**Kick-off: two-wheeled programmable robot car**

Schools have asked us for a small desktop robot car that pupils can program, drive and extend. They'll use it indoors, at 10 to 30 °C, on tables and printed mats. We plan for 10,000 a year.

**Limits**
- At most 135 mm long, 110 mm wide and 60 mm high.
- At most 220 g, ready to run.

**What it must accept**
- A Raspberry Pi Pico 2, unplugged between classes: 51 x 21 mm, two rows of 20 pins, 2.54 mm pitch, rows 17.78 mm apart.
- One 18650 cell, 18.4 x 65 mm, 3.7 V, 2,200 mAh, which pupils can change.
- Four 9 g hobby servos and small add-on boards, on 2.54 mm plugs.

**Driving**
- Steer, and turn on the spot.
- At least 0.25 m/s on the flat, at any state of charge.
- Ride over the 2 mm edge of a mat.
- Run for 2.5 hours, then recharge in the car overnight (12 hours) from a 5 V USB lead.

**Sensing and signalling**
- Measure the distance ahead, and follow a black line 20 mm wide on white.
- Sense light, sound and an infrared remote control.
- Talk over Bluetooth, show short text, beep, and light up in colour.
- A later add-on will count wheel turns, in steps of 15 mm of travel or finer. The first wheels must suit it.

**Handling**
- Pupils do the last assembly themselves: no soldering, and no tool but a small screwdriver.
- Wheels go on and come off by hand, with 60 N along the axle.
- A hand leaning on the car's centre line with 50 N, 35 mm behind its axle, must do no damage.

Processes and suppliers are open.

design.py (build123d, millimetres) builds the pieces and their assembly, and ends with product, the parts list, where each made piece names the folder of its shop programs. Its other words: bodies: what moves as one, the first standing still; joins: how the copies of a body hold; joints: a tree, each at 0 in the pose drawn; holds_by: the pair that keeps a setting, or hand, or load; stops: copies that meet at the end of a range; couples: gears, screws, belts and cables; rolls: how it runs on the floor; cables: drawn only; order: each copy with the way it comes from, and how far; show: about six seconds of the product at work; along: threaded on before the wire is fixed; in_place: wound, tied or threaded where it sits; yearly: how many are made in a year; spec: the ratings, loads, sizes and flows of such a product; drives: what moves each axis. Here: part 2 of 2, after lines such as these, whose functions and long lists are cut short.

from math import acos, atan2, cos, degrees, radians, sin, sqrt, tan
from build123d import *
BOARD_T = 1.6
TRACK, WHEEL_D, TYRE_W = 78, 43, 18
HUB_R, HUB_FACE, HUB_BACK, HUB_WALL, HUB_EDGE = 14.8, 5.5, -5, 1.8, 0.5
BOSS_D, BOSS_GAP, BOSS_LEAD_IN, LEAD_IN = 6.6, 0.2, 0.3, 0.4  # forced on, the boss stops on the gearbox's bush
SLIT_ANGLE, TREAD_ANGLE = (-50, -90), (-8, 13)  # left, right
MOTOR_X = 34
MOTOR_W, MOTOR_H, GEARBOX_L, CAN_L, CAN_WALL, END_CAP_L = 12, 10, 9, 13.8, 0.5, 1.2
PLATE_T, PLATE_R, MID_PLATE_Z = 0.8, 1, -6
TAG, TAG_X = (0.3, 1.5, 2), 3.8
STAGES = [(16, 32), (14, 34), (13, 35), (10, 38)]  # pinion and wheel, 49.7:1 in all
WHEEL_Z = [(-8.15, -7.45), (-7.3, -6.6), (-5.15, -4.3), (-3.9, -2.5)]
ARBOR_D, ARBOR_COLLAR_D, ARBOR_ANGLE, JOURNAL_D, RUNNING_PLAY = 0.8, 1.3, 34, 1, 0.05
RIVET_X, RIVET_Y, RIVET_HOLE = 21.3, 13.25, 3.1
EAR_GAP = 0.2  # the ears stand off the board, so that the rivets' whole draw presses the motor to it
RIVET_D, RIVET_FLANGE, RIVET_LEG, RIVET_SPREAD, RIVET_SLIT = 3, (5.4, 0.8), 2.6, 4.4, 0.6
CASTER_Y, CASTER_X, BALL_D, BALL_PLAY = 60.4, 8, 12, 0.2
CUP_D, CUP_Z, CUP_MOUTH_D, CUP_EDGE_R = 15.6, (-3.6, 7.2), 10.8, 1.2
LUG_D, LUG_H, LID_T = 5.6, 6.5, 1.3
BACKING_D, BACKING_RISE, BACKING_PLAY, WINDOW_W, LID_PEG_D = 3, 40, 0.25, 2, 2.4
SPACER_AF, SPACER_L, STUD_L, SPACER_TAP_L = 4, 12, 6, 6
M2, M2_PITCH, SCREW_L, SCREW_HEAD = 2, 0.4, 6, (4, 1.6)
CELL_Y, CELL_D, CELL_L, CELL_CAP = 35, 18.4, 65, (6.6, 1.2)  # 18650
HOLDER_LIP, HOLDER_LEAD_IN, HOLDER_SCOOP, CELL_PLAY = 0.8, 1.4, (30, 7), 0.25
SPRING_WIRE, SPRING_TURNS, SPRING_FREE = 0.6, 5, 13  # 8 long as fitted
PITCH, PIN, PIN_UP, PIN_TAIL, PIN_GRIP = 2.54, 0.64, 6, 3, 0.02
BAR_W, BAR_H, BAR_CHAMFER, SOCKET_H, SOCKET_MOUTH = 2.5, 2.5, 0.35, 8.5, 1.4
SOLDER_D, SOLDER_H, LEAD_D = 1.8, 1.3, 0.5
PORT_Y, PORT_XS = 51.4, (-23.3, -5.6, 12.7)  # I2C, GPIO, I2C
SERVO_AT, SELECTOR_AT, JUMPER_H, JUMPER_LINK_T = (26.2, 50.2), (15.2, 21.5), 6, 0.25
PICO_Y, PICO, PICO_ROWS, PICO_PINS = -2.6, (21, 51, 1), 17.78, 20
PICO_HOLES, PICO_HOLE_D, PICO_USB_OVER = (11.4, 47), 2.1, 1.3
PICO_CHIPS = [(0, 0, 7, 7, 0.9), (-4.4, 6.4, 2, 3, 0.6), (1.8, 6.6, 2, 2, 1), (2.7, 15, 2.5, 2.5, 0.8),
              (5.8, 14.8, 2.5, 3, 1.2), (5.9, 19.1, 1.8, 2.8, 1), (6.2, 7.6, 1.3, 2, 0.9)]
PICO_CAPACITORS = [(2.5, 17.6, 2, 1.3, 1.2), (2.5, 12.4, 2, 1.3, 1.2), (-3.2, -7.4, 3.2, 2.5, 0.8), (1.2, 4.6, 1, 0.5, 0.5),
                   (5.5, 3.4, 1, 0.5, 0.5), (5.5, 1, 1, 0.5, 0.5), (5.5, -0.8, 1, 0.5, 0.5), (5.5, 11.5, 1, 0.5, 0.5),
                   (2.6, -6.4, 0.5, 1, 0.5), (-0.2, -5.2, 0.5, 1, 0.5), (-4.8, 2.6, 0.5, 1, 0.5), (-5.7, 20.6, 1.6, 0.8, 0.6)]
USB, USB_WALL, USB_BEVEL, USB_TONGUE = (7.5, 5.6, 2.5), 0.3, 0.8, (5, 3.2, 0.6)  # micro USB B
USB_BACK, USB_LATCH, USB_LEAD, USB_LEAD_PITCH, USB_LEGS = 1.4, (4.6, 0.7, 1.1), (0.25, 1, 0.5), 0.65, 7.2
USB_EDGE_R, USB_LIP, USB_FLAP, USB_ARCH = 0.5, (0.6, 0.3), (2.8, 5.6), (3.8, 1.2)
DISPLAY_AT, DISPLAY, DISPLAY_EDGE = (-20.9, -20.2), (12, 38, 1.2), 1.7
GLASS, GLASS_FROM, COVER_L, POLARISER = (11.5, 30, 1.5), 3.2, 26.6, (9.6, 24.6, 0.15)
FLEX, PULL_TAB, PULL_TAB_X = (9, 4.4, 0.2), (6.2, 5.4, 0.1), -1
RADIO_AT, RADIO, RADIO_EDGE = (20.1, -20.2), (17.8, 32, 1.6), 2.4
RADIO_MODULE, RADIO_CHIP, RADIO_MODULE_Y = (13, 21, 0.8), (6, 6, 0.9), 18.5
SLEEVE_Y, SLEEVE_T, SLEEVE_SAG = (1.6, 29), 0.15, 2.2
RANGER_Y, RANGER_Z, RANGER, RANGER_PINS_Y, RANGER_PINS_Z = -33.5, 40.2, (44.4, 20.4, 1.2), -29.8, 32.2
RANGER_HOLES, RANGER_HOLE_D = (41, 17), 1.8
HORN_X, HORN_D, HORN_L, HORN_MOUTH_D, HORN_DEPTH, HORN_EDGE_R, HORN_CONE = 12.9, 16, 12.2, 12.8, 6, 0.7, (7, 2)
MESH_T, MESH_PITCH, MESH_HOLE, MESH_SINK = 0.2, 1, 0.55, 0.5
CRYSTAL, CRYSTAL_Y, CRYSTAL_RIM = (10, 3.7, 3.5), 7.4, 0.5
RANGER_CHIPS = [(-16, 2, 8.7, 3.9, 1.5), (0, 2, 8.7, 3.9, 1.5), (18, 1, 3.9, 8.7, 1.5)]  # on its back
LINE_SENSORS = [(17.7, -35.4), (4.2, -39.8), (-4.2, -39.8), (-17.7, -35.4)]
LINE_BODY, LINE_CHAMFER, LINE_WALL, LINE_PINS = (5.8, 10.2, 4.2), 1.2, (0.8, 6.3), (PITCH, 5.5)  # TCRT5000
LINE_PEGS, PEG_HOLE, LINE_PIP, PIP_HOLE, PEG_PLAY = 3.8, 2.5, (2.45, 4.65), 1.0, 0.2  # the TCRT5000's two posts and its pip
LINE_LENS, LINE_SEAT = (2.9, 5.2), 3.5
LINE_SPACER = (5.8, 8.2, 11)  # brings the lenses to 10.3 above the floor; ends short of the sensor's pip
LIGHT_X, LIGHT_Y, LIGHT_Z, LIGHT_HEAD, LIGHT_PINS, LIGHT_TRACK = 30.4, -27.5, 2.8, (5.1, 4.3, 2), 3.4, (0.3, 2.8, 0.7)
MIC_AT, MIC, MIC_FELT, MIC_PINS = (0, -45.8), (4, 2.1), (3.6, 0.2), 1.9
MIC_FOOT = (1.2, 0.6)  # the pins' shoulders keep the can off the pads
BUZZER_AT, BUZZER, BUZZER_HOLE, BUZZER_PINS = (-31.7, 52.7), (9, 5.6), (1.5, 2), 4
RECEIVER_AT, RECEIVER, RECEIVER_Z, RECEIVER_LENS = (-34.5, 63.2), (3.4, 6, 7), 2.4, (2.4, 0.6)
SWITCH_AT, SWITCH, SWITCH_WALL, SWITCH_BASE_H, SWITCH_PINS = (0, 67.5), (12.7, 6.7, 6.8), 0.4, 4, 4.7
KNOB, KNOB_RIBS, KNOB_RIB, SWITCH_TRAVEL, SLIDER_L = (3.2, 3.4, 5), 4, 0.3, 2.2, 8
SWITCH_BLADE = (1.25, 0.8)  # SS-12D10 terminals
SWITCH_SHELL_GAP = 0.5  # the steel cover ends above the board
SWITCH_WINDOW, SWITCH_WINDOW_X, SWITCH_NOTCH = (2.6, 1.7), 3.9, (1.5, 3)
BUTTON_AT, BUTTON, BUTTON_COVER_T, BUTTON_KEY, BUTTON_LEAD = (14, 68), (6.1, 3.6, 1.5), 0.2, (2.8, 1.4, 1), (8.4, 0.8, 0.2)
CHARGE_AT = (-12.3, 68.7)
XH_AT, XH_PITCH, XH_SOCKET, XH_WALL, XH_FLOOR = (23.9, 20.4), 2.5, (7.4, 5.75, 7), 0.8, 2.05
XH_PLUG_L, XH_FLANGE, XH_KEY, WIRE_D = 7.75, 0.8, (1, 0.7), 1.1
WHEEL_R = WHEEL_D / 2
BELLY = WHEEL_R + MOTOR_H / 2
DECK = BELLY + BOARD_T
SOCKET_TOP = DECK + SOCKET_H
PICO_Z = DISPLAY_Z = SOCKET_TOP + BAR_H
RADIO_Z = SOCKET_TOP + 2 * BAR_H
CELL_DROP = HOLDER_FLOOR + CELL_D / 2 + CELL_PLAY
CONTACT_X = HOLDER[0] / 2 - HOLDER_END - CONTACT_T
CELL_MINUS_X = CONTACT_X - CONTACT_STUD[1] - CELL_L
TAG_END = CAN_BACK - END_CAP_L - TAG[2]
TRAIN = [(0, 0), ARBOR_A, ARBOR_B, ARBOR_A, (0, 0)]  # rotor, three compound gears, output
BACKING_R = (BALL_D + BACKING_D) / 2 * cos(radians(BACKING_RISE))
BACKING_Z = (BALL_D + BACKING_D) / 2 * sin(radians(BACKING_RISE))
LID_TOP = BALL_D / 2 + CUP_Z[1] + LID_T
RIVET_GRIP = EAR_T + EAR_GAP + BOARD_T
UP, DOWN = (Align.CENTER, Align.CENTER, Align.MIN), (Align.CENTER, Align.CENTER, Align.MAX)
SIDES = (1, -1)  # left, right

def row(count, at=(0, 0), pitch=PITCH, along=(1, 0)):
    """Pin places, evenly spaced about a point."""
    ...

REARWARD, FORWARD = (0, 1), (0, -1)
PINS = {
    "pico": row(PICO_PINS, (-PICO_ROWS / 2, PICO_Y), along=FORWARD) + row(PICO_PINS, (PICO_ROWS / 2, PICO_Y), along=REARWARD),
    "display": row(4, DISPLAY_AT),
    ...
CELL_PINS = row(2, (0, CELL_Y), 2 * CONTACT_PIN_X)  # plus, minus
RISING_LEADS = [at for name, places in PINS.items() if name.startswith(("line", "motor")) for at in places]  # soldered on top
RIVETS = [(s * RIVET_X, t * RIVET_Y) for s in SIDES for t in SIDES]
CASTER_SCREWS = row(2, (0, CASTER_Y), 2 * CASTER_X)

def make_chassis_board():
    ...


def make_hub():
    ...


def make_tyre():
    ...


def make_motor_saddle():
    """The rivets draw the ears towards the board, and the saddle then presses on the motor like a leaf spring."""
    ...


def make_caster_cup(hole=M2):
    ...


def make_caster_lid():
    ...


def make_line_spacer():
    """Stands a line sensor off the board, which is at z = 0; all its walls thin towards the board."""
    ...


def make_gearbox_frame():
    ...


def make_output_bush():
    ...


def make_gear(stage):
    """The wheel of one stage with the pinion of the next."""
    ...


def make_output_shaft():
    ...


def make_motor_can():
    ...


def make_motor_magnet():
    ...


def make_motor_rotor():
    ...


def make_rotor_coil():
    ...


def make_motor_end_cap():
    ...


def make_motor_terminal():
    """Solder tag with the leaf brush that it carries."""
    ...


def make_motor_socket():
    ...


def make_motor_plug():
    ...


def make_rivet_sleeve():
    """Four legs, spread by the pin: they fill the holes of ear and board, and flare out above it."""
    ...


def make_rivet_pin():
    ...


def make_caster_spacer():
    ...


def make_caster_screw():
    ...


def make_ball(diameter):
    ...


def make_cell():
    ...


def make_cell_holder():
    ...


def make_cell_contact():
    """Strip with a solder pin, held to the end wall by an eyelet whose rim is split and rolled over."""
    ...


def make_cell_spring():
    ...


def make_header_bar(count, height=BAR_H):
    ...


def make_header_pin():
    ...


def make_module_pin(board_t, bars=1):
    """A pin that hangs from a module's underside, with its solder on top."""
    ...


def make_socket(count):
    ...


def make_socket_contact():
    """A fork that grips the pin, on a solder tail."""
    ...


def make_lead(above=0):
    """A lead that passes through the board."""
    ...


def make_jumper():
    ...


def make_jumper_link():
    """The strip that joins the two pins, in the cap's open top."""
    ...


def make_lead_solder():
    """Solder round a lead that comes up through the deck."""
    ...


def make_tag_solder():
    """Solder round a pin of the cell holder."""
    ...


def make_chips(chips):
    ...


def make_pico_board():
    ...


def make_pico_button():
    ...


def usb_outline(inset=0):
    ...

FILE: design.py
def make_usb_shell():
    """The mouth faces +y."""
    half, (length, flare) = USB[0] / 2, USB_LIP
    throat = USB[1] / 2 - length
    lip = lambda out: [(throat, out - USB_WALL), (throat + length, out - USB_WALL + flare), (throat + length, out + flare), (throat, out)]
    with BuildPart() as shell:
        extrude(Pos(0, throat) * usb_outline(), USB[1] - length, dir=(0, -1, 0))
        extrude(usb_outline(USB_WALL), USB[1] / 2, both=True, mode=Mode.SUBTRACT)
        with BuildSketch(Plane.YZ):  # flared lips lead the plug in
            Polygon(*lip(USB[2]), align=None)
        extrude(amount=half - USB_BEVEL, both=True)
        with BuildSketch(Plane.XY.offset(USB_BEVEL)):
            for s in SIDES:
                Polygon(*[(s * x, y) for y, x in lip(half)[::-s]], align=None)
        extrude(amount=USB[2] - USB_BEVEL - USB_EDGE_R)
        with Locations(*[(s * USB_LATCH[0] / 2, USB[1] / 6, USB[2]) for s in SIDES]):  # latch windows
            Box(*USB_LATCH[1:], USB_WALL, align=DOWN, mode=Mode.SUBTRACT)
        with Locations((0, -USB[1] / 2)):  # roof and floor are cut back, so that the floor clears the contacts' pads
            Box(USB_LATCH[0], USB_BACK, USB[2], align=UP, mode=Mode.SUBTRACT)
        with Locations(*row(2, (0, -USB[1] / 4), USB[0] - USB_BEVEL)):  # solder feet
            Box(2 * USB_BEVEL, USB_BACK, USB_WALL, align=UP)
    return shell.part


def make_pico_usb_shell():
    """A flap folds down over the back and arches over the contacts' tails."""
    with BuildPart() as shell:
        add(make_usb_shell())
        with Locations((0, -USB[1] / 2, USB[2])):
            Box(USB_FLAP[0], USB_BACK, USB_WALL, align=(Align.CENTER, Align.MIN, Align.MAX))
        with BuildSketch(Plane.XZ.offset(USB[1] / 2)):
            side = [(USB_ARCH[0] / 2, USB_ARCH[1]), (USB_ARCH[0] / 2, 0), (USB_FLAP[1] / 2, 0), (USB_FLAP[1] / 2, USB_ARCH[1]), (USB_FLAP[0] / 2, USB[2])]
            Polygon(*side, *[(-x, z) for x, z in reversed(side)], align=None)
        extrude(amount=USB_WALL)
    return shell.part


def make_usb_insert():
    with BuildPart() as insert:
        extrude(Pos(0, USB_BACK - USB[1] / 2) * usb_outline(USB_WALL), USB_BACK, dir=(0, -1, 0))
        with Locations((0, USB_BACK - USB[1] / 2, USB[2] - 2 * USB_WALL)):
            Box(*USB_TONGUE, align=(Align.CENTER, Align.MIN, Align.MAX))
        with Locations(*row(5, (0, -USB[1] / 2), USB_LEAD_PITCH)):  # the contacts' tails
            Box(*USB_LEAD, align=(Align.CENTER, Align.MAX, Align.MIN))
    return insert.part


def make_charging_shell():
    with BuildPart() as shell:
        add(make_usb_shell())
        with Locations(*row(2, (0, -USB[1] / 4), USB_LEGS)):  # legs through the board
            Box(PIN, PIN, BOARD_T, align=DOWN)
    return shell.part


def make_module_board(size, edge, count):
    """A board that runs rearward from its pin row."""
    with BuildPart() as board:
        with BuildSketch():
            with Locations((0, size[1] / 2 - edge)):
                Rectangle(*size[:2])
            with Locations(*row(count)):
                Rectangle(PIN, PIN, mode=Mode.SUBTRACT)
        extrude(amount=size[2])
    return board.part


FROM_FRONT = (Align.CENTER, Align.MIN, Align.MIN)


def make_display_glass():
    with BuildPart() as glass:
        Box(GLASS[0], GLASS[1], GLASS[2] / 2, align=FROM_FRONT)
        Box(GLASS[0], COVER_L, GLASS[2], align=FROM_FRONT)
    return glass.part


def make_display_polariser():
    with BuildPart() as film:
        with Locations((0, COVER_L / 2, GLASS[2])):
            Box(*POLARISER, align=UP)
    return film.part


def make_display_flex():
    with BuildPart() as flex:
        with Locations((0, GLASS[1] - FLEX[1] / 2, GLASS[2] / 2)):
            Box(*FLEX, align=FROM_FRONT)
        with Locations((0, GLASS[1] + FLEX[1] / 2, 0)):
            Box(FLEX[0], FLEX[2], GLASS[2] / 2 + FLEX[2], align=FROM_FRONT)
    return flex.part


def make_display_tab():
    """Pull tab of the protective film."""
    with BuildPart() as tab:
        with BuildSketch(Plane.XY.offset(GLASS[2])) as plan:
            with Locations((PULL_TAB_X, (COVER_L + POLARISER[1]) / 2)):
                Rectangle(PULL_TAB[0], PULL_TAB[1] + (COVER_L - POLARISER[1]) / 2, align=(Align.CENTER, Align.MIN))
            fillet(plan.vertices().group_by(Axis.Y)[-1], PLATE_R)
        extrude(amount=PULL_TAB[2])
    return tab.part


def make_radio_module():
    with BuildPart() as module:
        with Locations((0, RADIO_MODULE_Y)):
            Box(*RADIO_MODULE, align=DOWN)
        with Locations((0, RADIO_MODULE_Y - RADIO_CHIP[1] / 2, -RADIO_MODULE[2])):
            Box(*RADIO_CHIP, align=DOWN)
    return module.part


def make_radio_sleeve():
    belly, half = -RADIO_MODULE[2] - RADIO_CHIP[2], RADIO[0] / 2
    with BuildPart() as sleeve:
        with BuildSketch(Plane.XZ.offset(-SLEEVE_Y[1])):
            inside = Polygon((-half, RADIO[2]), (-half, 0), (-RADIO_MODULE[0] / 2, belly), (RADIO_MODULE[0] / 2, belly), (half, 0), (half, RADIO[2]), align=None)
            offset(amount=SLEEVE_T)
            add(inside, mode=Mode.SUBTRACT)
        extrude(amount=SLEEVE_Y[1] - SLEEVE_Y[0])
        with BuildSketch():  # both ends have shrunk back
            with Locations(*[(0, y) for y in SLEEVE_Y]):
                Ellipse(half - SLEEVE_T, SLEEVE_SAG)
        extrude(amount=2 * RADIO[2], both=True, mode=Mode.SUBTRACT)
    return sleeve.part


def make_ranger_board():
    with BuildPart() as board:
        with BuildSketch():
            Rectangle(*RANGER[:2])
            with GridLocations(*RANGER_HOLES, 2, 2):
                Circle(RANGER_HOLE_D / 2, mode=Mode.SUBTRACT)
            with Locations(*row(4, (0, RANGER_PINS_Z - RANGER_Z))):
                Rectangle(PIN, PIN, mode=Mode.SUBTRACT)
        extrude(amount=-RANGER[2])
    return board.part


def make_ranger_horn():
    with BuildPart() as horn:
        Cylinder(HORN_D / 2, HORN_L, align=UP)
        fillet(horn.edges().filter_by(GeomType.CIRCLE), HORN_EDGE_R)
        with Locations((0, 0, HORN_L)):
            Hole(HORN_MOUTH_D / 2, HORN_DEPTH)
        with Locations((0, 0, HORN_L - HORN_DEPTH)):  # the transducer's cone
            Cone(HORN_CONE[1] / 2, HORN_CONE[0] / 2, HORN_CONE[1], align=UP)
    return horn.part


def make_ranger_mesh():
    count = int(HORN_MOUTH_D / MESH_PITCH)
    with BuildPart() as mesh:
        with BuildSketch(Plane.XY.offset(HORN_L - MESH_SINK)):
            Circle(HORN_MOUTH_D / 2)
            with Locations(*[p for p in GridLocations(MESH_PITCH, MESH_PITCH, count, count).local_locations if p.position.length < HORN_MOUTH_D / 2 - MESH_HOLE]):
                Rectangle(MESH_HOLE, MESH_HOLE, mode=Mode.SUBTRACT)
        extrude(amount=-MESH_T)
    return mesh.part


def make_ranger_crystal():
    with BuildPart() as crystal:
        with BuildSketch():
            SlotOverall(*CRYSTAL[:2])
        extrude(amount=CRYSTAL[2])
        fillet(crystal.edges().group_by(Axis.Z)[-1], CRYSTAL_RIM)
        with BuildSketch():
            SlotOverall(CRYSTAL[0] + 2 * CRYSTAL_RIM, CRYSTAL[1] + 2 * CRYSTAL_RIM)
        extrude(amount=CRYSTAL_RIM)
    return crystal.part


def make_ranger_pin():
    """An angled pin, from the chassis up and forward through the ranger's board."""
    rise, reach = RANGER_PINS_Z - DECK, RANGER_PINS_Y - RANGER_Y
    with BuildPart() as pin:
        with Locations((0, 0, -PIN_TAIL)):
            Box(PIN, PIN, PIN_TAIL + rise + PIN / 2, align=UP)
        with Locations((0, -reach, rise)):
            Box(PIN, reach, PIN, align=(Align.CENTER, Align.MIN, Align.CENTER))
            Cone(SOLDER_D / 2, PIN / 2, SOLDER_H, rotation=(90, 0, 0), align=UP)
    return pin.part


# ---------------------------------------------------------------- sensors and controls, standing on z = 0

def make_line_sensor():
    with BuildPart() as sensor:
        Box(*LINE_BODY, align=UP)
        chamfer(sensor.edges().filter_by(Axis.Z).group_by(Axis.Y)[0], LINE_CHAMFER)
        with Locations(*[(0, s * LINE_PINS[1] / 2, LINE_BODY[2]) for s in SIDES]):
            Hole(LINE_LENS[0] / 2, LINE_BODY[2] - LINE_SEAT)
        Box(LINE_BODY[0], *LINE_WALL, align=UP)  # screen between emitter and detector
        with Locations(*row(2, pitch=LINE_PEGS)):
            Cylinder((PEG_HOLE - PEG_PLAY) / 2, BOARD_T, align=DOWN)
        with Locations((-LINE_PIP[0], LINE_PIP[1])):
            Cylinder((PIP_HOLE - PEG_PLAY) / 2, BOARD_T / 2, align=DOWN)
        chamfer(sensor.edges().group_by(Axis.Z)[0], LEAD_IN)
    return sensor.part


def make_line_lens():
    with BuildPart() as lens:
        Cylinder(LINE_LENS[0] / 2, LINE_LENS[1] - LINE_SEAT, align=UP)
        fillet(lens.edges().sort_by(Axis.Z)[-1], LINE_LENS[0] / 2 - LEAD_IN / 2)
    return lens.part


def make_photoresistor():
    with BuildPart() as head:
        with BuildSketch(Plane.XY.offset(LIGHT_Z)):
            Circle(LIGHT_HEAD[0] / 2)
            Rectangle(LIGHT_HEAD[1], LIGHT_HEAD[0], mode=Mode.INTERSECT)
        extrude(amount=LIGHT_HEAD[2])
        width, length, pitch = LIGHT_TRACK
        with BuildSketch(Plane.XY.offset(LIGHT_Z + LIGHT_HEAD[2])):  # the meander between its electrodes
            with Locations(*row(5, pitch=pitch)):
                Rectangle(width, length)
            with Locations(*[(x, (-1) ** k * (length - width) / 2) for k, (x, _) in enumerate(row(4, pitch=pitch))]):
                Rectangle(pitch, width)
        extrude(amount=-width / 2, mode=Mode.SUBTRACT)
    return head.part


def make_microphone():
    with BuildPart() as microphone:
        with Locations((0, 0, MIC_FOOT[1])):
            Cylinder(MIC[0] / 2, MIC[1] - MIC_FOOT[1], align=UP)
        fillet(microphone.edges().filter_by(GeomType.CIRCLE), MIC_FELT[1])
        with Locations(*row(2, pitch=MIC_PINS)):
            Cylinder(MIC_FOOT[0] / 2, MIC_FOOT[1], align=UP)
            Cylinder(LEAD_D / 2, PIN_TAIL, align=DOWN)
    return microphone.part


def make_microphone_felt():
    with BuildPart() as felt:
        with Locations((0, 0, MIC[1])):
            Cylinder(MIC_FELT[0] / 2, MIC_FELT[1], align=UP)
    return felt.part


def make_buzzer():
    with BuildPart() as buzzer:
        Cylinder(BUZZER[0] / 2, BUZZER[1], align=UP)
        fillet(buzzer.edges().sort_by(Axis.Z)[-1], BAR_CHAMFER)
        with Locations((0, 0, BUZZER[1])):
            Hole(BUZZER_HOLE[0] / 2, BUZZER_HOLE[1])
        with Locations(*row(2, pitch=BUZZER_PINS, along=REARWARD)):
            Cylinder(PIN / 2, PIN_TAIL, align=DOWN)
    return buzzer.part


def make_receiver():
    """The lens looks to the car's right."""
    with BuildPart() as receiver:
        with Locations((-RECEIVER[0] / 2 + RECEIVER_LENS[1], 0, RECEIVER_Z + RECEIVER[2] - RECEIVER[1] / 2)):
            Sphere(RECEIVER_LENS[0])
        with Locations((0, 0, RECEIVER_Z)):
            Box(*RECEIVER, align=UP)
    return receiver.part

def make_switch_shell():
    """A steel channel over the plastic body, open at both ends."""
    length, width, height = SWITCH
    with BuildPart() as shell:
        with Locations((0, 0, SWITCH_SHELL_GAP)):
            Box(length, width, height - SWITCH_SHELL_GAP, align=UP)
        fillet(shell.edges().group_by(Axis.Z)[-1].filter_by(Axis.X), SWITCH_WALL)
        Box(length, width - 2 * SWITCH_WALL, height - SWITCH_WALL, align=UP, mode=Mode.SUBTRACT)
        Box(KNOB[0] + SWITCH_TRAVEL, KNOB[1] + 2 * RUNNING_PLAY, height, align=UP, mode=Mode.SUBTRACT)
        with BuildSketch(Plane.XZ):
            with Locations(*row(2, (0, SWITCH_BASE_H / 2), 2 * SWITCH_WINDOW_X)):
                Rectangle(*SWITCH_WINDOW)
            SlotOverall(2 * SWITCH_NOTCH[1], SWITCH_NOTCH[0], rotation=90)
        extrude(amount=width, both=True, mode=Mode.SUBTRACT)
    return shell.part


def make_switch_base():
    length, width, height = SWITCH
    with BuildPart() as base:
        Box(length, width - 2 * SWITCH_WALL, height - SWITCH_WALL, align=UP)
        with Locations((0, 0, SWITCH_BASE_H)):  # the slider's way, between two end walls
            Box(length - 2 * SWITCH_WALL, width, height, align=UP, mode=Mode.SUBTRACT)
        with Locations(*row(3, pitch=SWITCH_PINS)):
            Box(*SWITCH_BLADE, PIN_TAIL, align=DOWN)
    return base.part


def make_switch_slider():
    top = SWITCH[2] + KNOB[2]
    with BuildPart() as slider:
        with Locations((0, 0, SWITCH_BASE_H + RUNNING_PLAY)):
            Box(SLIDER_L, SWITCH[1] - 2 * (SWITCH_WALL + RUNNING_PLAY), SWITCH[2] - SWITCH_WALL - SWITCH_BASE_H - 2 * RUNNING_PLAY, align=UP)
            Box(KNOB[0], KNOB[1], top - SWITCH_BASE_H - RUNNING_PLAY, align=UP)
        with BuildSketch(Plane.XZ):  # ribs for the finger
            with Locations(*row(KNOB_RIBS + 1, (0, top), KNOB[0] / KNOB_RIBS)):
                RegularPolygon(KNOB_RIB, 4)
        extrude(amount=KNOB[1], both=True, mode=Mode.SUBTRACT)
    return slider.part


def make_button_base():
    with BuildPart() as base:
        Box(*BUTTON, align=UP)
        Box(*BUTTON_LEAD, align=UP)
    return base.part


def make_button_cover():
    with BuildPart() as cover:
        with BuildSketch(Plane.XY.offset(BUTTON[2])):
            Rectangle(*BUTTON[:2])
            Rectangle(*BUTTON_KEY[:2], mode=Mode.SUBTRACT)
            with Locations(*row(2, pitch=BUTTON[0] - BUTTON_KEY[1])):
                SlotOverall(BUTTON[1] * 2 / 3, BUTTON_LEAD[1], rotation=90, mode=Mode.SUBTRACT)
        extrude(amount=BUTTON_COVER_T)
    return cover.part


def make_button_key():
    with BuildPart() as key:
        with Locations((0, 0, BUTTON[2])):
            Box(*BUTTON_KEY, align=UP)
        fillet(key.edges().group_by(Axis.Z)[-1], BUTTON_COVER_T)
    return key.part


# ---------------------------------------------------------------- places

def on_deck(at, turn=0, z=DECK):
    return Location((*at, z), (0, 0, turn))


def under_deck(at):
    return Location((*at, BELLY), (0, 180, 0))


def on_axle(side, x):
    """z points outward along the axle, y up."""
    return Plane((side * x, 0, WHEEL_R), x_dir=(0, side, 0), z_dir=(side, 0, 0)).location


def train_places(side):
    """Rotor, three gears and output shaft, each turned so that its teeth fall into the next one's gaps."""
    turns = [SLIT_ANGLE[SIDES.index(side)]]
    for k in reversed(range(len(STAGES))):
        (pinion, wheel), (ax, ay), (bx, by) = STAGES[k], TRAIN[k], TRAIN[k + 1]
        line = degrees(atan2(ay - by, ax - bx))
        turns.insert(0, line + 180 + 180 / pinion - (turns[0] - line) * wheel / pinion)
    return [on_axle(side, MOTOR_X) * Location((*at, 0), (0, 0, turn % 360)) for at, turn in zip(TRAIN, turns)]


MOTORS = [on_axle(s, MOTOR_X) for s in SIDES]
TRAINS = [train_places(s) for s in SIDES]
HALF_TURNS = [Rot(0, 0, 0), Rot(0, 0, 180)]

if __name__ == "__main__":
    frame, bush, can, magnet, end_cap, terminal = make_gearbox_frame(), make_output_bush(), make_motor_can(), make_motor_magnet(), make_motor_end_cap(), make_motor_terminal()
    rotor, coil, gears, shaft = make_motor_rotor(), make_rotor_coil(), [make_gear(k) for k in range(3)], make_output_shaft()
    hub, tyre, saddle, sleeve, rivet_pin = make_hub(), make_tyre(), make_motor_saddle(), make_rivet_sleeve(), make_rivet_pin()
    motor_socket, motor_plug, spacer, screw, backing_ball = make_motor_socket(), make_motor_plug(), make_caster_spacer(), make_caster_screw(), make_ball(BACKING_D)
    bar_2, bar_4, bar_20 = (make_header_bar(n) for n in (2, 4, PICO_PINS))
    pico_socket, fork, header_pin, ranger_pin = make_socket(PICO_PINS), make_socket_contact(), make_header_pin(), make_ranger_pin()
    pico_pin, display_pin, radio_pin = make_module_pin(PICO[2]), make_module_pin(DISPLAY[2]), make_module_pin(RADIO[2], bars=2)
    usb_insert, horn, mesh = make_usb_insert(), make_ranger_horn(), make_ranger_mesh()
    line_sensor, line_spacer, lens, photoresistor, contact = make_line_sensor(), make_line_spacer(), make_line_lens(), make_photoresistor(), make_cell_contact()
    line_lead, light_lead, receiver_lead = make_lead(LINE_SPACER[2]), make_lead(LIGHT_Z), make_lead(RECEIVER_Z)
    lead_solder, tag_solder = make_lead_solder(), make_tag_solder()

    caster = Location((0, CASTER_Y, BALL_D / 2))
    holder = Location((0, CELL_Y, BELLY), (0, 0, 180))
    pico_top = on_deck((0, PICO_Y), z=PICO_Z + PICO[2])
    pico_usb = pico_top * Pos(0, (PICO[1] - USB[1]) / 2 + PICO_USB_OVER)
    pico_rows = row(2, (0, PICO_Y), PICO_ROWS)
    glass = on_deck((DISPLAY_AT[0], DISPLAY_AT[1] + GLASS_FROM), z=DISPLAY_Z + DISPLAY[2])
    ranger = Location((0, RANGER_Y, RANGER_Z), (90, 0, 0))
    servo_rows, selector_rows = row(3, SERVO_AT, along=REARWARD), row(2, SELECTOR_AT, along=REARWARD)
    lights = [on_deck((s * LIGHT_X, LIGHT_Y)) for s in SIDES]
    sockets = [under_deck((s * XH_AT[0], XH_AT[1])) for s in SIDES]
    line_places = [under_deck(at) * Pos(0, 0, LINE_SPACER[2]) for at in LINE_SENSORS]

    assembly = Compound(children=[
        Location((0, 0, BELLY)) * make_chassis_board(),  # Chassis board-1
        *[on_axle(s, TRACK / 2) * Rot(0, 0, a) * hub for s, a in zip(SIDES, SLIT_ANGLE)],  # Hub
        *[on_axle(s, TRACK / 2) * Rot(0, 0, a) * tyre for s, a in zip(SIDES, TREAD_ANGLE)],  # Tyre
        *[turn * Pos(RIVET_X, 0, BELLY - EAR_GAP) * saddle for turn in HALF_TURNS],  # Motor saddle
        *[on_deck(at, 45, DECK - RIVET_GRIP) * sleeve for at in RIVETS],  # Rivet sleeve
        *[on_deck(at, 45, DECK - RIVET_GRIP) * rivet_pin for at in RIVETS],  # Rivet pin
        *[place * frame for place in MOTORS],  # Gearbox frame
        *[place * bush for place in MOTORS],  # Output bush
        *[place * can for place in MOTORS],  # Motor can
        *[place * end_cap for place in MOTORS],  # Motor end cap
        *[place * turn * magnet for place in MOTORS for turn in HALF_TURNS],  # Motor magnet
        *[place * turn * terminal for place in MOTORS for turn in HALF_TURNS],  # Motor terminal
        *[train[0] * rotor for train in TRAINS],  # Motor rotor
        *[train[0] * Rot(0, 0, 120 * k) * coil for train in TRAINS for k in range(3)],  # Rotor coil
        *[train[1] * gears[0] for train in TRAINS],  # First gear
        *[train[2] * gears[1] for train in TRAINS],  # Second gear
        *[train[3] * gears[2] for train in TRAINS],  # Third gear
        *[train[4] * shaft for train in TRAINS],  # Output shaft
        *[place * motor_socket for place in sockets],  # Motor socket
        *[place * Pos(0, 0, XH_FLOOR) * motor_plug for place in sockets],  # Motor plug
        caster * make_caster_cup(),  # Caster cup-1
        caster * Pos(0, 0, CUP_Z[1]) * make_caster_lid(),  # Caster lid-1
        caster * make_ball(BALL_D),  # Caster ball-1
        *[caster * Rot(0, 0, 45 + 90 * k) * Pos(BACKING_R, 0, BACKING_Z) * backing_ball for k in range(4)],  # Backing ball
        *[on_deck(at, z=LID_TOP) * spacer for at in CASTER_SCREWS],  # Caster spacer
        *[on_deck(at) * screw for at in CASTER_SCREWS],  # Caster screw
        holder * make_cell_holder(),  # Cell holder-1
        *[holder * turn * contact for turn in HALF_TURNS],  # Cell contact
        holder * Location((-CONTACT_X, 0, -CELL_DROP), (0, 90, 0)) * make_cell_spring(),  # Cell spring-1
        holder * Location((CELL_MINUS_X, 0, -CELL_DROP), (0, 90, 0)) * make_cell(),  # Cell-1
        *[on_deck(at, turn) * fork for name, turn in (("pico", 90), ("display", 0), ("radio", 0)) for at in PINS[name]],  # Socket contact
        *[on_deck(at, 90) * pico_socket for at in pico_rows],  # Pico socket
        on_deck((0, PICO_Y), z=PICO_Z) * make_pico_board(),  # Pico board-1
        *[on_deck(at, 90, SOCKET_TOP) * bar_20 for at in pico_rows],  # Pico header
        *[on_deck(at, z=PICO_Z) * pico_pin for at in PINS["pico"]],  # Pico pin
        pico_top * make_chips(PICO_CHIPS),  # Pico chips-1
        pico_top * make_chips(PICO_CAPACITORS),  # Pico passives-1
        pico_top * make_pico_button(),  # Pico button-1
        pico_usb * make_pico_usb_shell(),  # Pico USB shell-1
        pico_usb * usb_insert,  # Pico USB insert-1
        on_deck(DISPLAY_AT) * make_socket(4),  # Display socket-1
        on_deck(DISPLAY_AT, z=DISPLAY_Z) * make_module_board(DISPLAY, DISPLAY_EDGE, 4),  # Display board-1
        on_deck(DISPLAY_AT, z=SOCKET_TOP) * bar_4,  # Display header-1
        *[on_deck(at, z=DISPLAY_Z) * display_pin for at in PINS["display"]],  # Display pin
        glass * make_display_glass(),  # Display glass-1
        glass * make_display_polariser(),  # Display polariser-1
        glass * make_display_flex(),  # Display flex-1
        glass * make_display_tab(),  # Display film tab-1
        on_deck(RADIO_AT) * make_socket(6),  # Radio socket-1
        on_deck(RADIO_AT, z=RADIO_Z) * make_module_board(RADIO, RADIO_EDGE, 6),  # Radio board-1
        on_deck(RADIO_AT, z=SOCKET_TOP) * make_header_bar(6, 2 * BAR_H),  # Radio header-1
        *[on_deck(at, z=RADIO_Z) * radio_pin for at in PINS["radio"]],  # Radio pin
        on_deck(RADIO_AT, z=RADIO_Z) * make_radio_module(),  # Radio module-1
        on_deck(RADIO_AT, z=RADIO_Z) * make_radio_sleeve(),  # Radio sleeve-1
        ranger * make_ranger_board(),  # Ranger board-1
        *[ranger * Pos(s * HORN_X, 0) * horn for s in SIDES],  # Ranger horn
        *[ranger * Pos(s * HORN_X, 0) * mesh for s in SIDES],  # Ranger mesh
        ranger * Pos(0, CRYSTAL_Y) * make_ranger_crystal(),  # Ranger crystal-1
        ranger * Location((0, 0, -RANGER[2]), (0, 180, 0)) * make_chips(RANGER_CHIPS),  # Ranger chips-1
        on_deck((0, RANGER_PINS_Y)) * bar_4,  # Ranger header-1
        *[on_deck(at) * ranger_pin for at in PINS["ranger"]],  # Ranger pin
        *[place * bar_4 for place in (*[on_deck((x, PORT_Y), 90) for x in PORT_XS], on_deck(servo_rows[0]))],  # Black header strip
        on_deck(servo_rows[1]) * bar_4,  # Red header strip-1
        on_deck(servo_rows[2]) * bar_4,  # Yellow header strip-1
        *[on_deck(at) * header_pin for name in ("port 1", "port 2", "port 3", "servo") for at in PINS[name]],  # Header pin
        on_deck(selector_rows[0]) * bar_2,  # Light selector strip-1
        on_deck(selector_rows[1]) * bar_2,  # Sound selector strip-1
        *[on_deck(at) * header_pin for at in PINS["selector"]],  # Selector pin
        on_deck(selector_rows[1], z=DECK + BAR_H) * make_jumper(),  # Jumper-1
        on_deck(selector_rows[1], z=DECK + BAR_H) * make_jumper_link(),  # Jumper link-1
        *[under_deck(at) * line_spacer for at in LINE_SENSORS],  # Line spacer
        *[place * line_sensor for place in line_places],  # Line sensor
        *[place * Pos(0, -LINE_PINS[1] / 2, LINE_SEAT) * lens for place in line_places],  # Line emitter
        *[place * Pos(0, LINE_PINS[1] / 2, LINE_SEAT) * lens for place in line_places],  # Line detector
        *[under_deck(at) * line_lead for k in (1, 2, 3, 4) for at in PINS[f"line {k}"]],  # Line sensor lead
        *[on_deck(at) * lead_solder for at in RISING_LEADS],  # Lead solder
        *[on_deck(at) * tag_solder for at in CELL_PINS],  # Tag solder
        *[place * photoresistor for place in lights],  # Photoresistor
        *[on_deck(at) * light_lead for k in (1, 2) for at in PINS[f"light {k}"]],  # Photoresistor lead
        on_deck(MIC_AT) * make_microphone(),  # Microphone-1
        on_deck(MIC_AT) * make_microphone_felt(),  # Microphone felt-1
        on_deck(BUZZER_AT) * make_buzzer(),  # Buzzer-1
        on_deck(RECEIVER_AT) * make_receiver(),  # Infrared receiver-1
        *[on_deck(at) * receiver_lead for at in PINS["receiver"]],  # Receiver lead
        on_deck(SWITCH_AT) * make_switch_shell(),  # Switch shell-1
        on_deck(SWITCH_AT) * make_switch_base(),  # Switch base-1
        on_deck(SWITCH_AT) * Pos(-SWITCH_TRAVEL / 2, 0) * make_switch_slider(),  # Switch slider-1
        on_deck(BUTTON_AT) * make_button_base(),  # Button base-1
        on_deck(BUTTON_AT) * make_button_cover(),  # Button cover-1
        on_deck(BUTTON_AT) * make_button_key(),  # Button key-1
        on_deck(CHARGE_AT) * make_charging_shell(),  # Charging port shell-1
        on_deck(CHARGE_AT) * usb_insert,  # Charging port insert-1
    ])


# ---------------------------------------------------------------- product

def unit(name, **parts):
    """The pieces of one bought unit: finish, material and grams of each."""
    return {piece.replace("_", " "): {"bought": name, "finish": finish, "material": material, "grams": grams} for piece, (finish, material, grams) in parts.items()}


def copies(*names, of=(1,)):
    return [f"{name}-{k}" for name in names for k in of]


def nth(k, count):
    """The numbers of the k-th lot of so many copies."""
    return range((k - 1) * count + 1, k * count + 1)


def from_above(*put):
    return {"put": list(put), "from": [0, 0, 1], "travel": 30}


def from_below(*put):
    return {"put": list(put), "from": [0, 0, -1], "travel": 30}


def motor_stator(k):
    return copies("Gearbox frame", "Output bush", "Motor can", "Motor end cap", of=[k]) + copies("Motor magnet", "Motor terminal", of=nth(k, 2))


def motor_train(k):
    """The copies on each shaft of a gearmotor, from the rotor to the output."""
    return [[f"Motor rotor-{k}", *copies("Rotor coil", of=nth(k, 3))], *[[f"{name}-{k}"] for name in ("First gear", "Second gear", "Third gear", "Output shaft")]]


def motor_lead(side, rear):
    """From a motor's tag, round behind the saddle and up into the plug; red goes to pin 1 on both sides."""
    tag_x, drop = MOTOR_X + TAG_END, BELLY - XH_FLOOR - XH_PLUG_L
    bend = 5 * WIRE_D
    plug_x = XH_AT[0] + (-XH_PITCH if rear else XH_PITCH) / 2
    low = drop - bend - (0 if rear else 2 * WIRE_D)
    y = TAG_X if rear else -TAG_X
    loop_x = tag_x - bend - (0 if rear else WIRE_D)
    way = [((tag_x, y, WHEEL_R), (-1, 0, 0)), ((loop_x, y + bend, WHEEL_R - bend / 2 - (0 if rear else WIRE_D)), (0, 1, -0.5)),
           ((tag_x + WIRE_D, XH_AT[1] - WIRE_D, low + WIRE_D), (1, 0.5, -0.3)), ((plug_x - bend, XH_AT[1], low), (1, 0, 0)), ((plug_x, XH_AT[1], drop), (0, 0, 1))]
    return {"d": WIRE_D, "finish": "red plastic" if rear == (side > 0) else "black plastic",
            "through": [["chassis", [side * x, y, z], [side * u, v, w]] for (x, y, z), (u, v, w) in way]}


BLACK, TIN, STEEL, BRASS = "black plastic", "tin", "steel", "brass"
YELLOW, RED, WHITE = "#f2d21c plastic", "#d8343c plastic", "white plastic"
NYLON, CONTACT, SHEET = "PA6", "brass C260", "steel DC01"
SHAFTS = ("rotor", "first gear", "second gear", "third gear", "wheel")
DRIVE_SIDES = list(zip((1, 2), ("left", "right"), SIDES))
BOARD = "Chassis board-1"
M2_TAPPED = {"male": False, "d": M2, "pitch": M2_PITCH}

pieces = {
    "Chassis board": {"folder": "chassis_board", "material": "FR4", "finish": "black"},
    "Hub": {"folder": "hub", "material": "ABS", "finish": WHITE},
    "Tyre": {"folder": "tyre", "material": "rubber NR", "finish": "black rubber"},
    "Motor saddle": {"folder": "motor_saddle", "material": "ABS", "finish": WHITE},
    "Caster cup": {"folder": "caster_cup", "material": "acetal (POM)", "finish": WHITE,
                   "threads": [{**M2_TAPPED, "from": [s * CASTER_X, 0, CUP_Z[1]], "to": [s * CASTER_X, 0, CUP_Z[1] - LUG_H]} for s in SIDES]},
    "Caster lid": {"folder": "caster_lid", "material": "acetal (POM)", "finish": WHITE},
    "Line spacer": {"folder": "line_spacer", "material": NYLON, "finish": BLACK},
    "Caster ball": {"bought": f"BALL {BALL_D}"},
    "Backing ball": {"bought": f"BALL {BACKING_D}"},
    "Caster screw": {"bought": f"ISO7045 M{M2}x{SCREW_L}", "finish": "nickel"},  # with a thread-locking patch
    "Caster spacer": {"bought": "hexagon spacer M2 x 12, male-female", "finish": BRASS, "material": "brass C360", "grams": 1.3,
                      "threads": [{**M2_TAPPED, "from": [0, 0, SPACER_L], "to": [0, 0, SPACER_L - SPACER_TAP_L]},
                                  {**M2_TAPPED, "male": True, "from": [0, 0, 0], "to": [0, 0, -STUD_L]}]},
    "Cell": {"bought": "CELL 18650", "finish": "#1683d6 plastic", "grams": 43},  # 3.7 V, 2200 mAh
    **unit(f"nylon push rivet {RIVET_D} mm for a {RIVET_HOLE} hole, grip 3.5 to 4.5", Rivet_sleeve=(BLACK, NYLON, 0.05), Rivet_pin=(BLACK, NYLON, 0.06)),
    **unit("N20 gearmotor 6 V 300 rpm 0.7 A, 50:1 spur gearbox",
           Gearbox_frame=(BRASS, CONTACT, 2.4), Output_bush=("bronze", "sintered bronze", 0.1), Motor_can=(STEEL, SHEET, 2.2), Motor_end_cap=(BLACK, NYLON, 0.2),
           Motor_magnet=("dark grey", "ferrite", 0.55), Motor_terminal=(TIN, "phosphor bronze", 0.02), Motor_rotor=(STEEL, "electrical steel M400-50A", 1.4),
           Rotor_coil=("copper", "copper", 0.25), First_gear=("blackened steel", "steel C45", 0.13), Second_gear=("blackened steel", "steel C45", 0.16),
           Third_gear=("blackened steel", "steel C45", 0.17), Output_shaft=(STEEL, "steel C45", 0.9)),
    **unit("JST XH socket, 2 ways, 3 A", Motor_socket=(WHITE, NYLON, 0.25)),
    **unit("JST XH plug, 2 ways, 3 A", Motor_plug=(WHITE, NYLON, 0.2)),
    **unit(f"18650 cell holder with solder pins and {HOLDER_LIP} lips, its spring {SPRING_FREE} long when free",
           Cell_holder=(BLACK, "PP", 8), Cell_contact=("nickel", CONTACT, 1), Cell_spring=("nickel", "spring steel", 0.25)),
    **unit("socket strip, 2.54 mm, cut to 20, 4 or 6 ways", Pico_socket=(BLACK, NYLON, 1.1), Display_socket=(BLACK, NYLON, 0.22), Radio_socket=(BLACK, NYLON, 0.33),
           Socket_contact=(TIN, "phosphor bronze", 0.04)),
    **unit("Raspberry Pi Pico 2 module with headers, 5 V", Pico_board=("#35a065 plastic", "FR4", 2.2), Pico_header=(BLACK, NYLON, 0.4), Pico_pin=(TIN, CONTACT, 0.045),
           Pico_chips=("#2c2c30 plastic", "epoxy", 0.3), Pico_passives=("#c9b48a plastic", "ceramic", 0.06), Pico_button=(WHITE, NYLON, 0.05),
           Pico_USB_shell=("nickel", SHEET, 0.25), Pico_USB_insert=(BLACK, NYLON, 0.04)),
    **unit("0.91 inch OLED module 128 x 32, I2C, 3.3 V", Display_board=("#1f62a0 plastic", "FR4", 1.1), Display_header=(YELLOW, NYLON, 0.08), Display_pin=(TIN, CONTACT, 0.045),
           Display_glass=("#565b60 plastic", "glass", 1.2), Display_polariser=("#26375c plastic", "PET", 0.05), Display_flex=("#3a342c plastic", "PET", 0.02),
           Display_film_tab=("#0a8a80 plastic", "PET", 0.01)),
    **unit("Bluetooth serial module, 3.6 to 6 V", Radio_board=("#1480b0 plastic", "FR4", 1.8), Radio_header=(BLACK, NYLON, 0.22), Radio_pin=(TIN, CONTACT, 0.055),
           Radio_module=("#23327a plastic", "FR4", 0.6), Radio_sleeve=("clear", "PVC", 0.2)),
    **unit("HC-SR04 ultrasonic sensor module, 5 V 15 mA", Ranger_board=("#22329a plastic", "FR4", 2.2), Ranger_horn=("aluminium", "aluminium 1050-H14", 2.3),
           Ranger_mesh=("#38383a plastic", SHEET, 0.1), Ranger_crystal=("nickel", SHEET, 0.5), Ranger_chips=(BLACK, "epoxy", 0.4), Ranger_header=(BLACK, NYLON, 0.08),
           Ranger_pin=(TIN, CONTACT, 0.05)),
    **unit("pin header 1 x 4, 2.54 mm", Black_header_strip=(BLACK, NYLON, 0.08), Red_header_strip=(RED, NYLON, 0.08), Yellow_header_strip=(YELLOW, NYLON, 0.08),
           Header_pin=(TIN, CONTACT, 0.04)),
    **unit("pin header 1 x 2, 2.54 mm", Light_selector_strip=(RED, NYLON, 0.04), Sound_selector_strip=(YELLOW, NYLON, 0.04), Selector_pin=(TIN, CONTACT, 0.04)),
    **unit("jumper cap, 2.54 mm", Jumper=(BLACK, NYLON, 0.08), Jumper_link=(BRASS, CONTACT, 0.01)),
    **unit("lead-free solder SAC305", Lead_solder=(TIN, "tin", 0.01), Tag_solder=(TIN, "tin", 0.03)),
    **unit("TCRT5000L reflective sensor, long leads", Line_sensor=("#2a2a2c plastic", "PC", 0.2), Line_emitter=("#3a55b8 plastic", "epoxy", 0.02), Line_detector=(BLACK, "epoxy", 0.02),
           Line_sensor_lead=(TIN, CONTACT, 0.04)),
    **unit("GL5528 photoresistor", Photoresistor=("#d2b4a8 plastic", "ceramic", 0.12), Photoresistor_lead=(TIN, CONTACT, 0.015)),
    **unit("electret microphone 4 mm", Microphone=(BRASS, CONTACT, 0.1), Microphone_felt=("#303030 plastic", "felt", 0.01)),
    **unit("magnetic buzzer 9 mm, 3 V", Buzzer=(BLACK, "PBT-GF30", 0.7)),
    **unit("infrared receiver 38 kHz, 3.3 V", Infrared_receiver=(BLACK, "epoxy", 0.3), Receiver_lead=(TIN, CONTACT, 0.02)),
    **unit("slide switch SS-12D10, 3 A", Switch_shell=("nickel", SHEET, 0.6), Switch_base=("#2a2a2c plastic", NYLON, 0.5), Switch_slider=(BLACK, NYLON, 0.2)),
    **unit("tactile switch 3 x 6, surface mount", Button_base=(BLACK, NYLON, 0.05), Button_cover=("nickel", SHEET, 0.03), Button_key=("#efe9cf plastic", NYLON, 0.01)),
    **unit("micro USB B socket, 5 V", Charging_port_shell=("nickel", SHEET, 0.25), Charging_port_insert=(BLACK, NYLON, 0.04)),
}
pieces["Rivet sleeve"]["flexible"] = True  # its four legs bend

STRIPS = {**{strip: copies("Header pin", of=nth(k, 4)) for k, strip in enumerate(copies("Black header strip", of=nth(1, 4)) + copies("Red header strip", "Yellow header strip"), 1)},
          **{strip: copies("Selector pin", of=nth(k, 2)) for k, strip in enumerate(copies("Light selector strip", "Sound selector strip"), 1)}}
# The socket that each module's pin stands in, in the order of the sockets' contacts
PLUGGED = {**{pin: f"Pico socket-{k}" for k in (1, 2) for pin in copies("Pico pin", of=nth(k, PICO_PINS))},
           **{pin: f"{name} socket-1" for name in ("Display", "Radio") for pin in copies(f"{name} pin", of=nth(1, len(PINS[name.lower()])))}}
FORKS = copies("Socket contact", of=nth(1, len(PLUGGED)))
FILLETS = copies("Lead solder", of=nth(1, len(RISING_LEADS))) + copies("Tag solder", of=(1, 2))
soldered = (sum(STRIPS.values(), FORKS) + FILLETS + copies("Motor socket", "Cell contact", of=(1, 2)) + copies("Receiver lead", of=nth(1, 3))
            + copies("Photoresistor lead", "Ranger pin", of=nth(1, 4)) + copies("Line sensor lead", of=nth(1, 16))
            + copies("Microphone", "Buzzer", "Switch base", "Button base", "Charging port shell"))


def pins_of(module):
    return [pin for pin in PLUGGED if pin.startswith(module)]


product = {
    "name": "Pico robot car",
    "yearly": 10000,
    "pieces": pieces,
    "bodies": {
        "chassis": [BOARD],
        **{f"{name} {shaft}": on_it + (copies("Hub", "Tyre", of=[k]) if shaft == "wheel" else []) for k, name, _ in DRIVE_SIDES for shaft, on_it in zip(SHAFTS, motor_train(k))},
        "caster ball": ["Caster ball-1"],
        "switch slider": ["Switch slider-1"],
    },

    "joins": [
        # Motor sockets, microphone, buzzer, switch and button are soldered by metal pins, which are drawn as part of their bodies
        *[[part, BOARD, "solder"] for part in soldered],
        *[[f"{a}-{k}", f"{b}-{k}", "press"] for k in (1, 2) for a, b in (("Hub", "Output shaft"), ("Tyre", "Hub"))],
        # Plugs, modules' pins and the jumper are held by sprung contacts and pull out by hand
        *[[f"Motor plug-{k}", f"Motor socket-{k}", "press"] for k in (1, 2)],
        *[[held, socket, "press"] for (pin, socket), fork in zip(PLUGGED.items(), FORKS) for held in (pin, fork)],
        ["Cell spring-1", "Cell contact-2", "press"],
        *[[pin, strip, "press"] for strip, pins in (*STRIPS.items(), ("Jumper-1", STRIPS["Sound selector strip-1"])) for pin in pins],
        # A rivet goes in closed, and its pin then spreads the legs above the board
        *[join for k in nth(1, 4) for join in ([f"Rivet sleeve-{k}", BOARD, "snap"], [f"Rivet pin-{k}", f"Rivet sleeve-{k}", "press"])],
        ["Cell-1", "Cell holder-1", "snap"],
    ],
    "joints": [
        *[{"name": f"{name} {shaft}", "type": "hinge", "on": "chassis", "moves": f"{name} {shaft}", "at": list((place * Pos(0, 0, z)).position), "axis": [1, 0, 0]}
          for k, name, _ in DRIVE_SIDES for shaft, place, z in reversed(list(zip(SHAFTS, TRAINS[k - 1], [-GEARBOX_L, *[sum(span) / 2 for span in WHEEL_Z[:3]], 0])))],
        # The ball rolls without end, any way
        {"name": "caster", "type": "ball", "on": "chassis", "moves": "caster ball", "at": [0, CASTER_Y, BALL_D / 2], "axis": [1, 0, 0], "range": [-180, 180]},
        {"name": "power switch", "type": "slide", "on": "chassis", "moves": "switch slider", "at": [*SWITCH_AT, DECK + SWITCH[2]], "axis": [1, 0, 0],
         "range": [0, SWITCH_TRAVEL], "holds_by": ["Switch slider-1", "Switch shell-1"]},  # on at 0; held by the switch's own detent
    ],
    "stops": [{"joint": "power switch", "at": at, "between": ["Switch slider-1", "Switch shell-1"]} for at in (0, SWITCH_TRAVEL)],
    "couples": [{"follows": f"{name} {SHAFTS[n]}", "drive": f"{name} {SHAFTS[n + 1]}", "ratio": -STAGES[n][1] / STAGES[n][0],
                 "between": [motor_train(k)[n][0], motor_train(k)[n + 1][0]]} for k, name, _ in DRIVE_SIDES for n in reversed(range(len(STAGES)))],
    # On a full cell, 4.2 V: 210 rpm and 0.47 m/s without load; rated torque takes 0.13 A, and the peak 0.42 A, through 8.6 ohm of winding and 1.2 of bridge and fuse
    "drives": [{"joint": f"{name} wheel", "by": [f"Motor can-{k}", f"Motor rotor-{k}"], "rated": 0.012, "peak": 0.045, "speed": 1260, "brake": False} for k, name, _ in DRIVE_SIDES],
    "rolls": {"along": [0, -1, 0], "wheels": [[f"{name} wheel", f"Tyre-{k}"] for k, name, _ in DRIVE_SIDES] + [["caster.turn", "Caster ball-1"]]},
    # Rails, all of them tracks of the chassis board; the fuses reset by themselves, and are given as hold / trip:
    #   VBAT    18650 cell, 3.0 to 4.2 V, behind a 2.6 / 5 A fuse; a DW01A and two FETs cut it at 4 A, a third FET if it lies the wrong way round, on charge too;
    #           charged at 0.28 A from the micro USB port by a TP4056
    #   VSW     VBAT, or the charging lead behind a 1.5 / 3 A fuse while it is plugged in, through the slide switch, which is the only stop;
    #           it cuts drives, servos and logic, but not a Pico on its own USB lead. 2.3 A for good, 3.8 A with both motors and four servos starting and all lamps white
    #   VLEFT, VRIGHT  VSW behind a 0.5 / 1 A fuse and an H-bridge for each motor; GP10/11 (left), GP12/13 (right). The fuse bears the peak and trips on a short;
    #   VSERVO  VSW behind a 1.1 / 2.2 A fuse: four 9 g servos for 3 to 6 V (GP18 to 21), 0.1 to 0.2 A each when running and 0.5 A when starting
    #   +5V     MT3608 step-up from VSW, 1 A, of which the car takes 0.5: Pico, ranger (GP0/1), radio (GP16/17), colour LEDs (GP6); the three ports behind a 0.5 / 1 A fuse
    #   +3V3    AP7361C from +5V, 0.3 A: display (GP14/15), line sensors (GP2 to 5), receiver (GP7), buzzer (GP22), light and sound (GP26/27)
    # The only cables are each motor's red and black lead, 26 AWG, from its tags to a keyed plug under the board.
    "cables": [motor_lead(side, rear) for side in SIDES for rear in (True, False)],
    "order": [
        {"put": [BOARD]},
        from_above(*copies("Charging port shell", "Charging port insert")),
        from_above(*copies("Button base", "Button cover", "Button key")),
        from_above(*copies("Microphone", "Microphone felt")),
        from_above("Buzzer-1"),
        from_above(*copies("Switch shell", "Switch base", "Switch slider")),
        *[from_above(f"Photoresistor-{k}", *copies("Photoresistor lead", of=nth(k, 2))) for k in (1, 2)],
        *[from_above(strip, *pins) for strip, pins in STRIPS.items()],
        from_above(*copies("Pico socket", of=(1, 2)), *copies("Display socket", "Radio socket"), *FORKS),
        from_above("Infrared receiver-1", *copies("Receiver lead", of=nth(1, 3))),
        *[step for k in nth(1, 4) for step in (
            {"group": f"line sensor {k}", "steps": [{"put": [f"Line spacer-{k}"]},
                                                    from_below(*copies("Line sensor", "Line emitter", "Line detector", of=[k]), *copies("Line sensor lead", of=nth(k, 4)))]},
            from_below(f"@line sensor {k}"))],
        from_below(*copies("Motor socket", of=(1, 2))),
        from_below(*copies("Cell holder", "Cell spring"), *copies("Cell contact", of=(1, 2))),
        from_above(*copies("Ranger board", "Ranger crystal", "Ranger chips", "Ranger header"), *copies("Ranger pin", of=nth(1, 4)), *copies("Ranger horn", "Ranger mesh", of=(1, 2))),
        {"put": FILLETS, "in_place": "poured"},
        from_above("Jumper-1", "Jumper link-1"),
        # The saddle holds its motor and both rivets, whose closed legs find the board's holes; then their pins are pushed home
        *[step for k, name, _ in DRIVE_SIDES for step in (
            {"group": f"{name} drive", "steps": [{"put": [f"Motor saddle-{k}"]}, from_above(*motor_stator(k), *sum(motor_train(k), [])),
                                                 *[from_below(*copies("Rivet sleeve", "Rivet pin", of=[n])) for n in nth(k, 2)]]},
            from_below(f"@{name} drive"), from_below(f"Motor plug-{k}"))],
        {"group": "caster", "steps": [{"put": ["Caster cup-1"]}, from_above("Caster ball-1"), from_above(*copies("Backing ball", of=(1, 2, 3, 4))),
                                      from_above("Caster lid-1"), from_above(*copies("Caster spacer", of=(1, 2)))]},
        from_below("@caster"),
        from_above(*copies("Caster screw", of=(1, 2))),
        *[step for k, name, side in DRIVE_SIDES for step in (
            {"group": f"{name} wheel", "steps": [{"put": [f"Hub-{k}"]}, {"put": [f"Tyre-{k}"], "from": [side, 0, 0], "travel": 25}]},
            {"put": [f"@{name} wheel"], "from": [side, 0, 0], "travel": 30})],
        from_above(*copies("Pico board", "Pico chips", "Pico passives", "Pico button", "Pico USB shell", "Pico USB insert"), *copies("Pico header", of=(1, 2)), *pins_of("Pico")),
        from_above(*copies("Display board", "Display header", "Display glass", "Display polariser", "Display flex", "Display film tab"), *pins_of("Display")),
        from_above(*copies("Radio board", "Radio module", "Radio sleeve", "Radio header"), *pins_of("Radio")),
        from_below("Cell-1"),
    ],
    "show": [
        {"move": {"power switch": SWITCH_TRAVEL}, "seconds": 0.4},
        {"move": {"power switch": 0}, "seconds": 0.4},
        {"light": True, "seconds": 0.4},
        {"move": {"roll": 180}, "seconds": 2},
        {"move": {"roll": 60}, "seconds": 1.4},
        {"move": {"roll": 200}, "seconds": 1.6},
    ],
    "spec": {"size": [96, 120, 52], "grams": 184, "volts": 3.7, "run_hours": 2.5,
             "loads": [{"on": BOARD, "newtons": 50, "way": [0, 0, -1], "at": [0, CELL_Y, DECK]},
                       *[{"on": "Hub-1", "newtons": 60, "way": [s, 0, 0], "at": [TRACK / 2 + HUB_FACE, 0, WHEEL_R]} for s in SIDES]]},
}
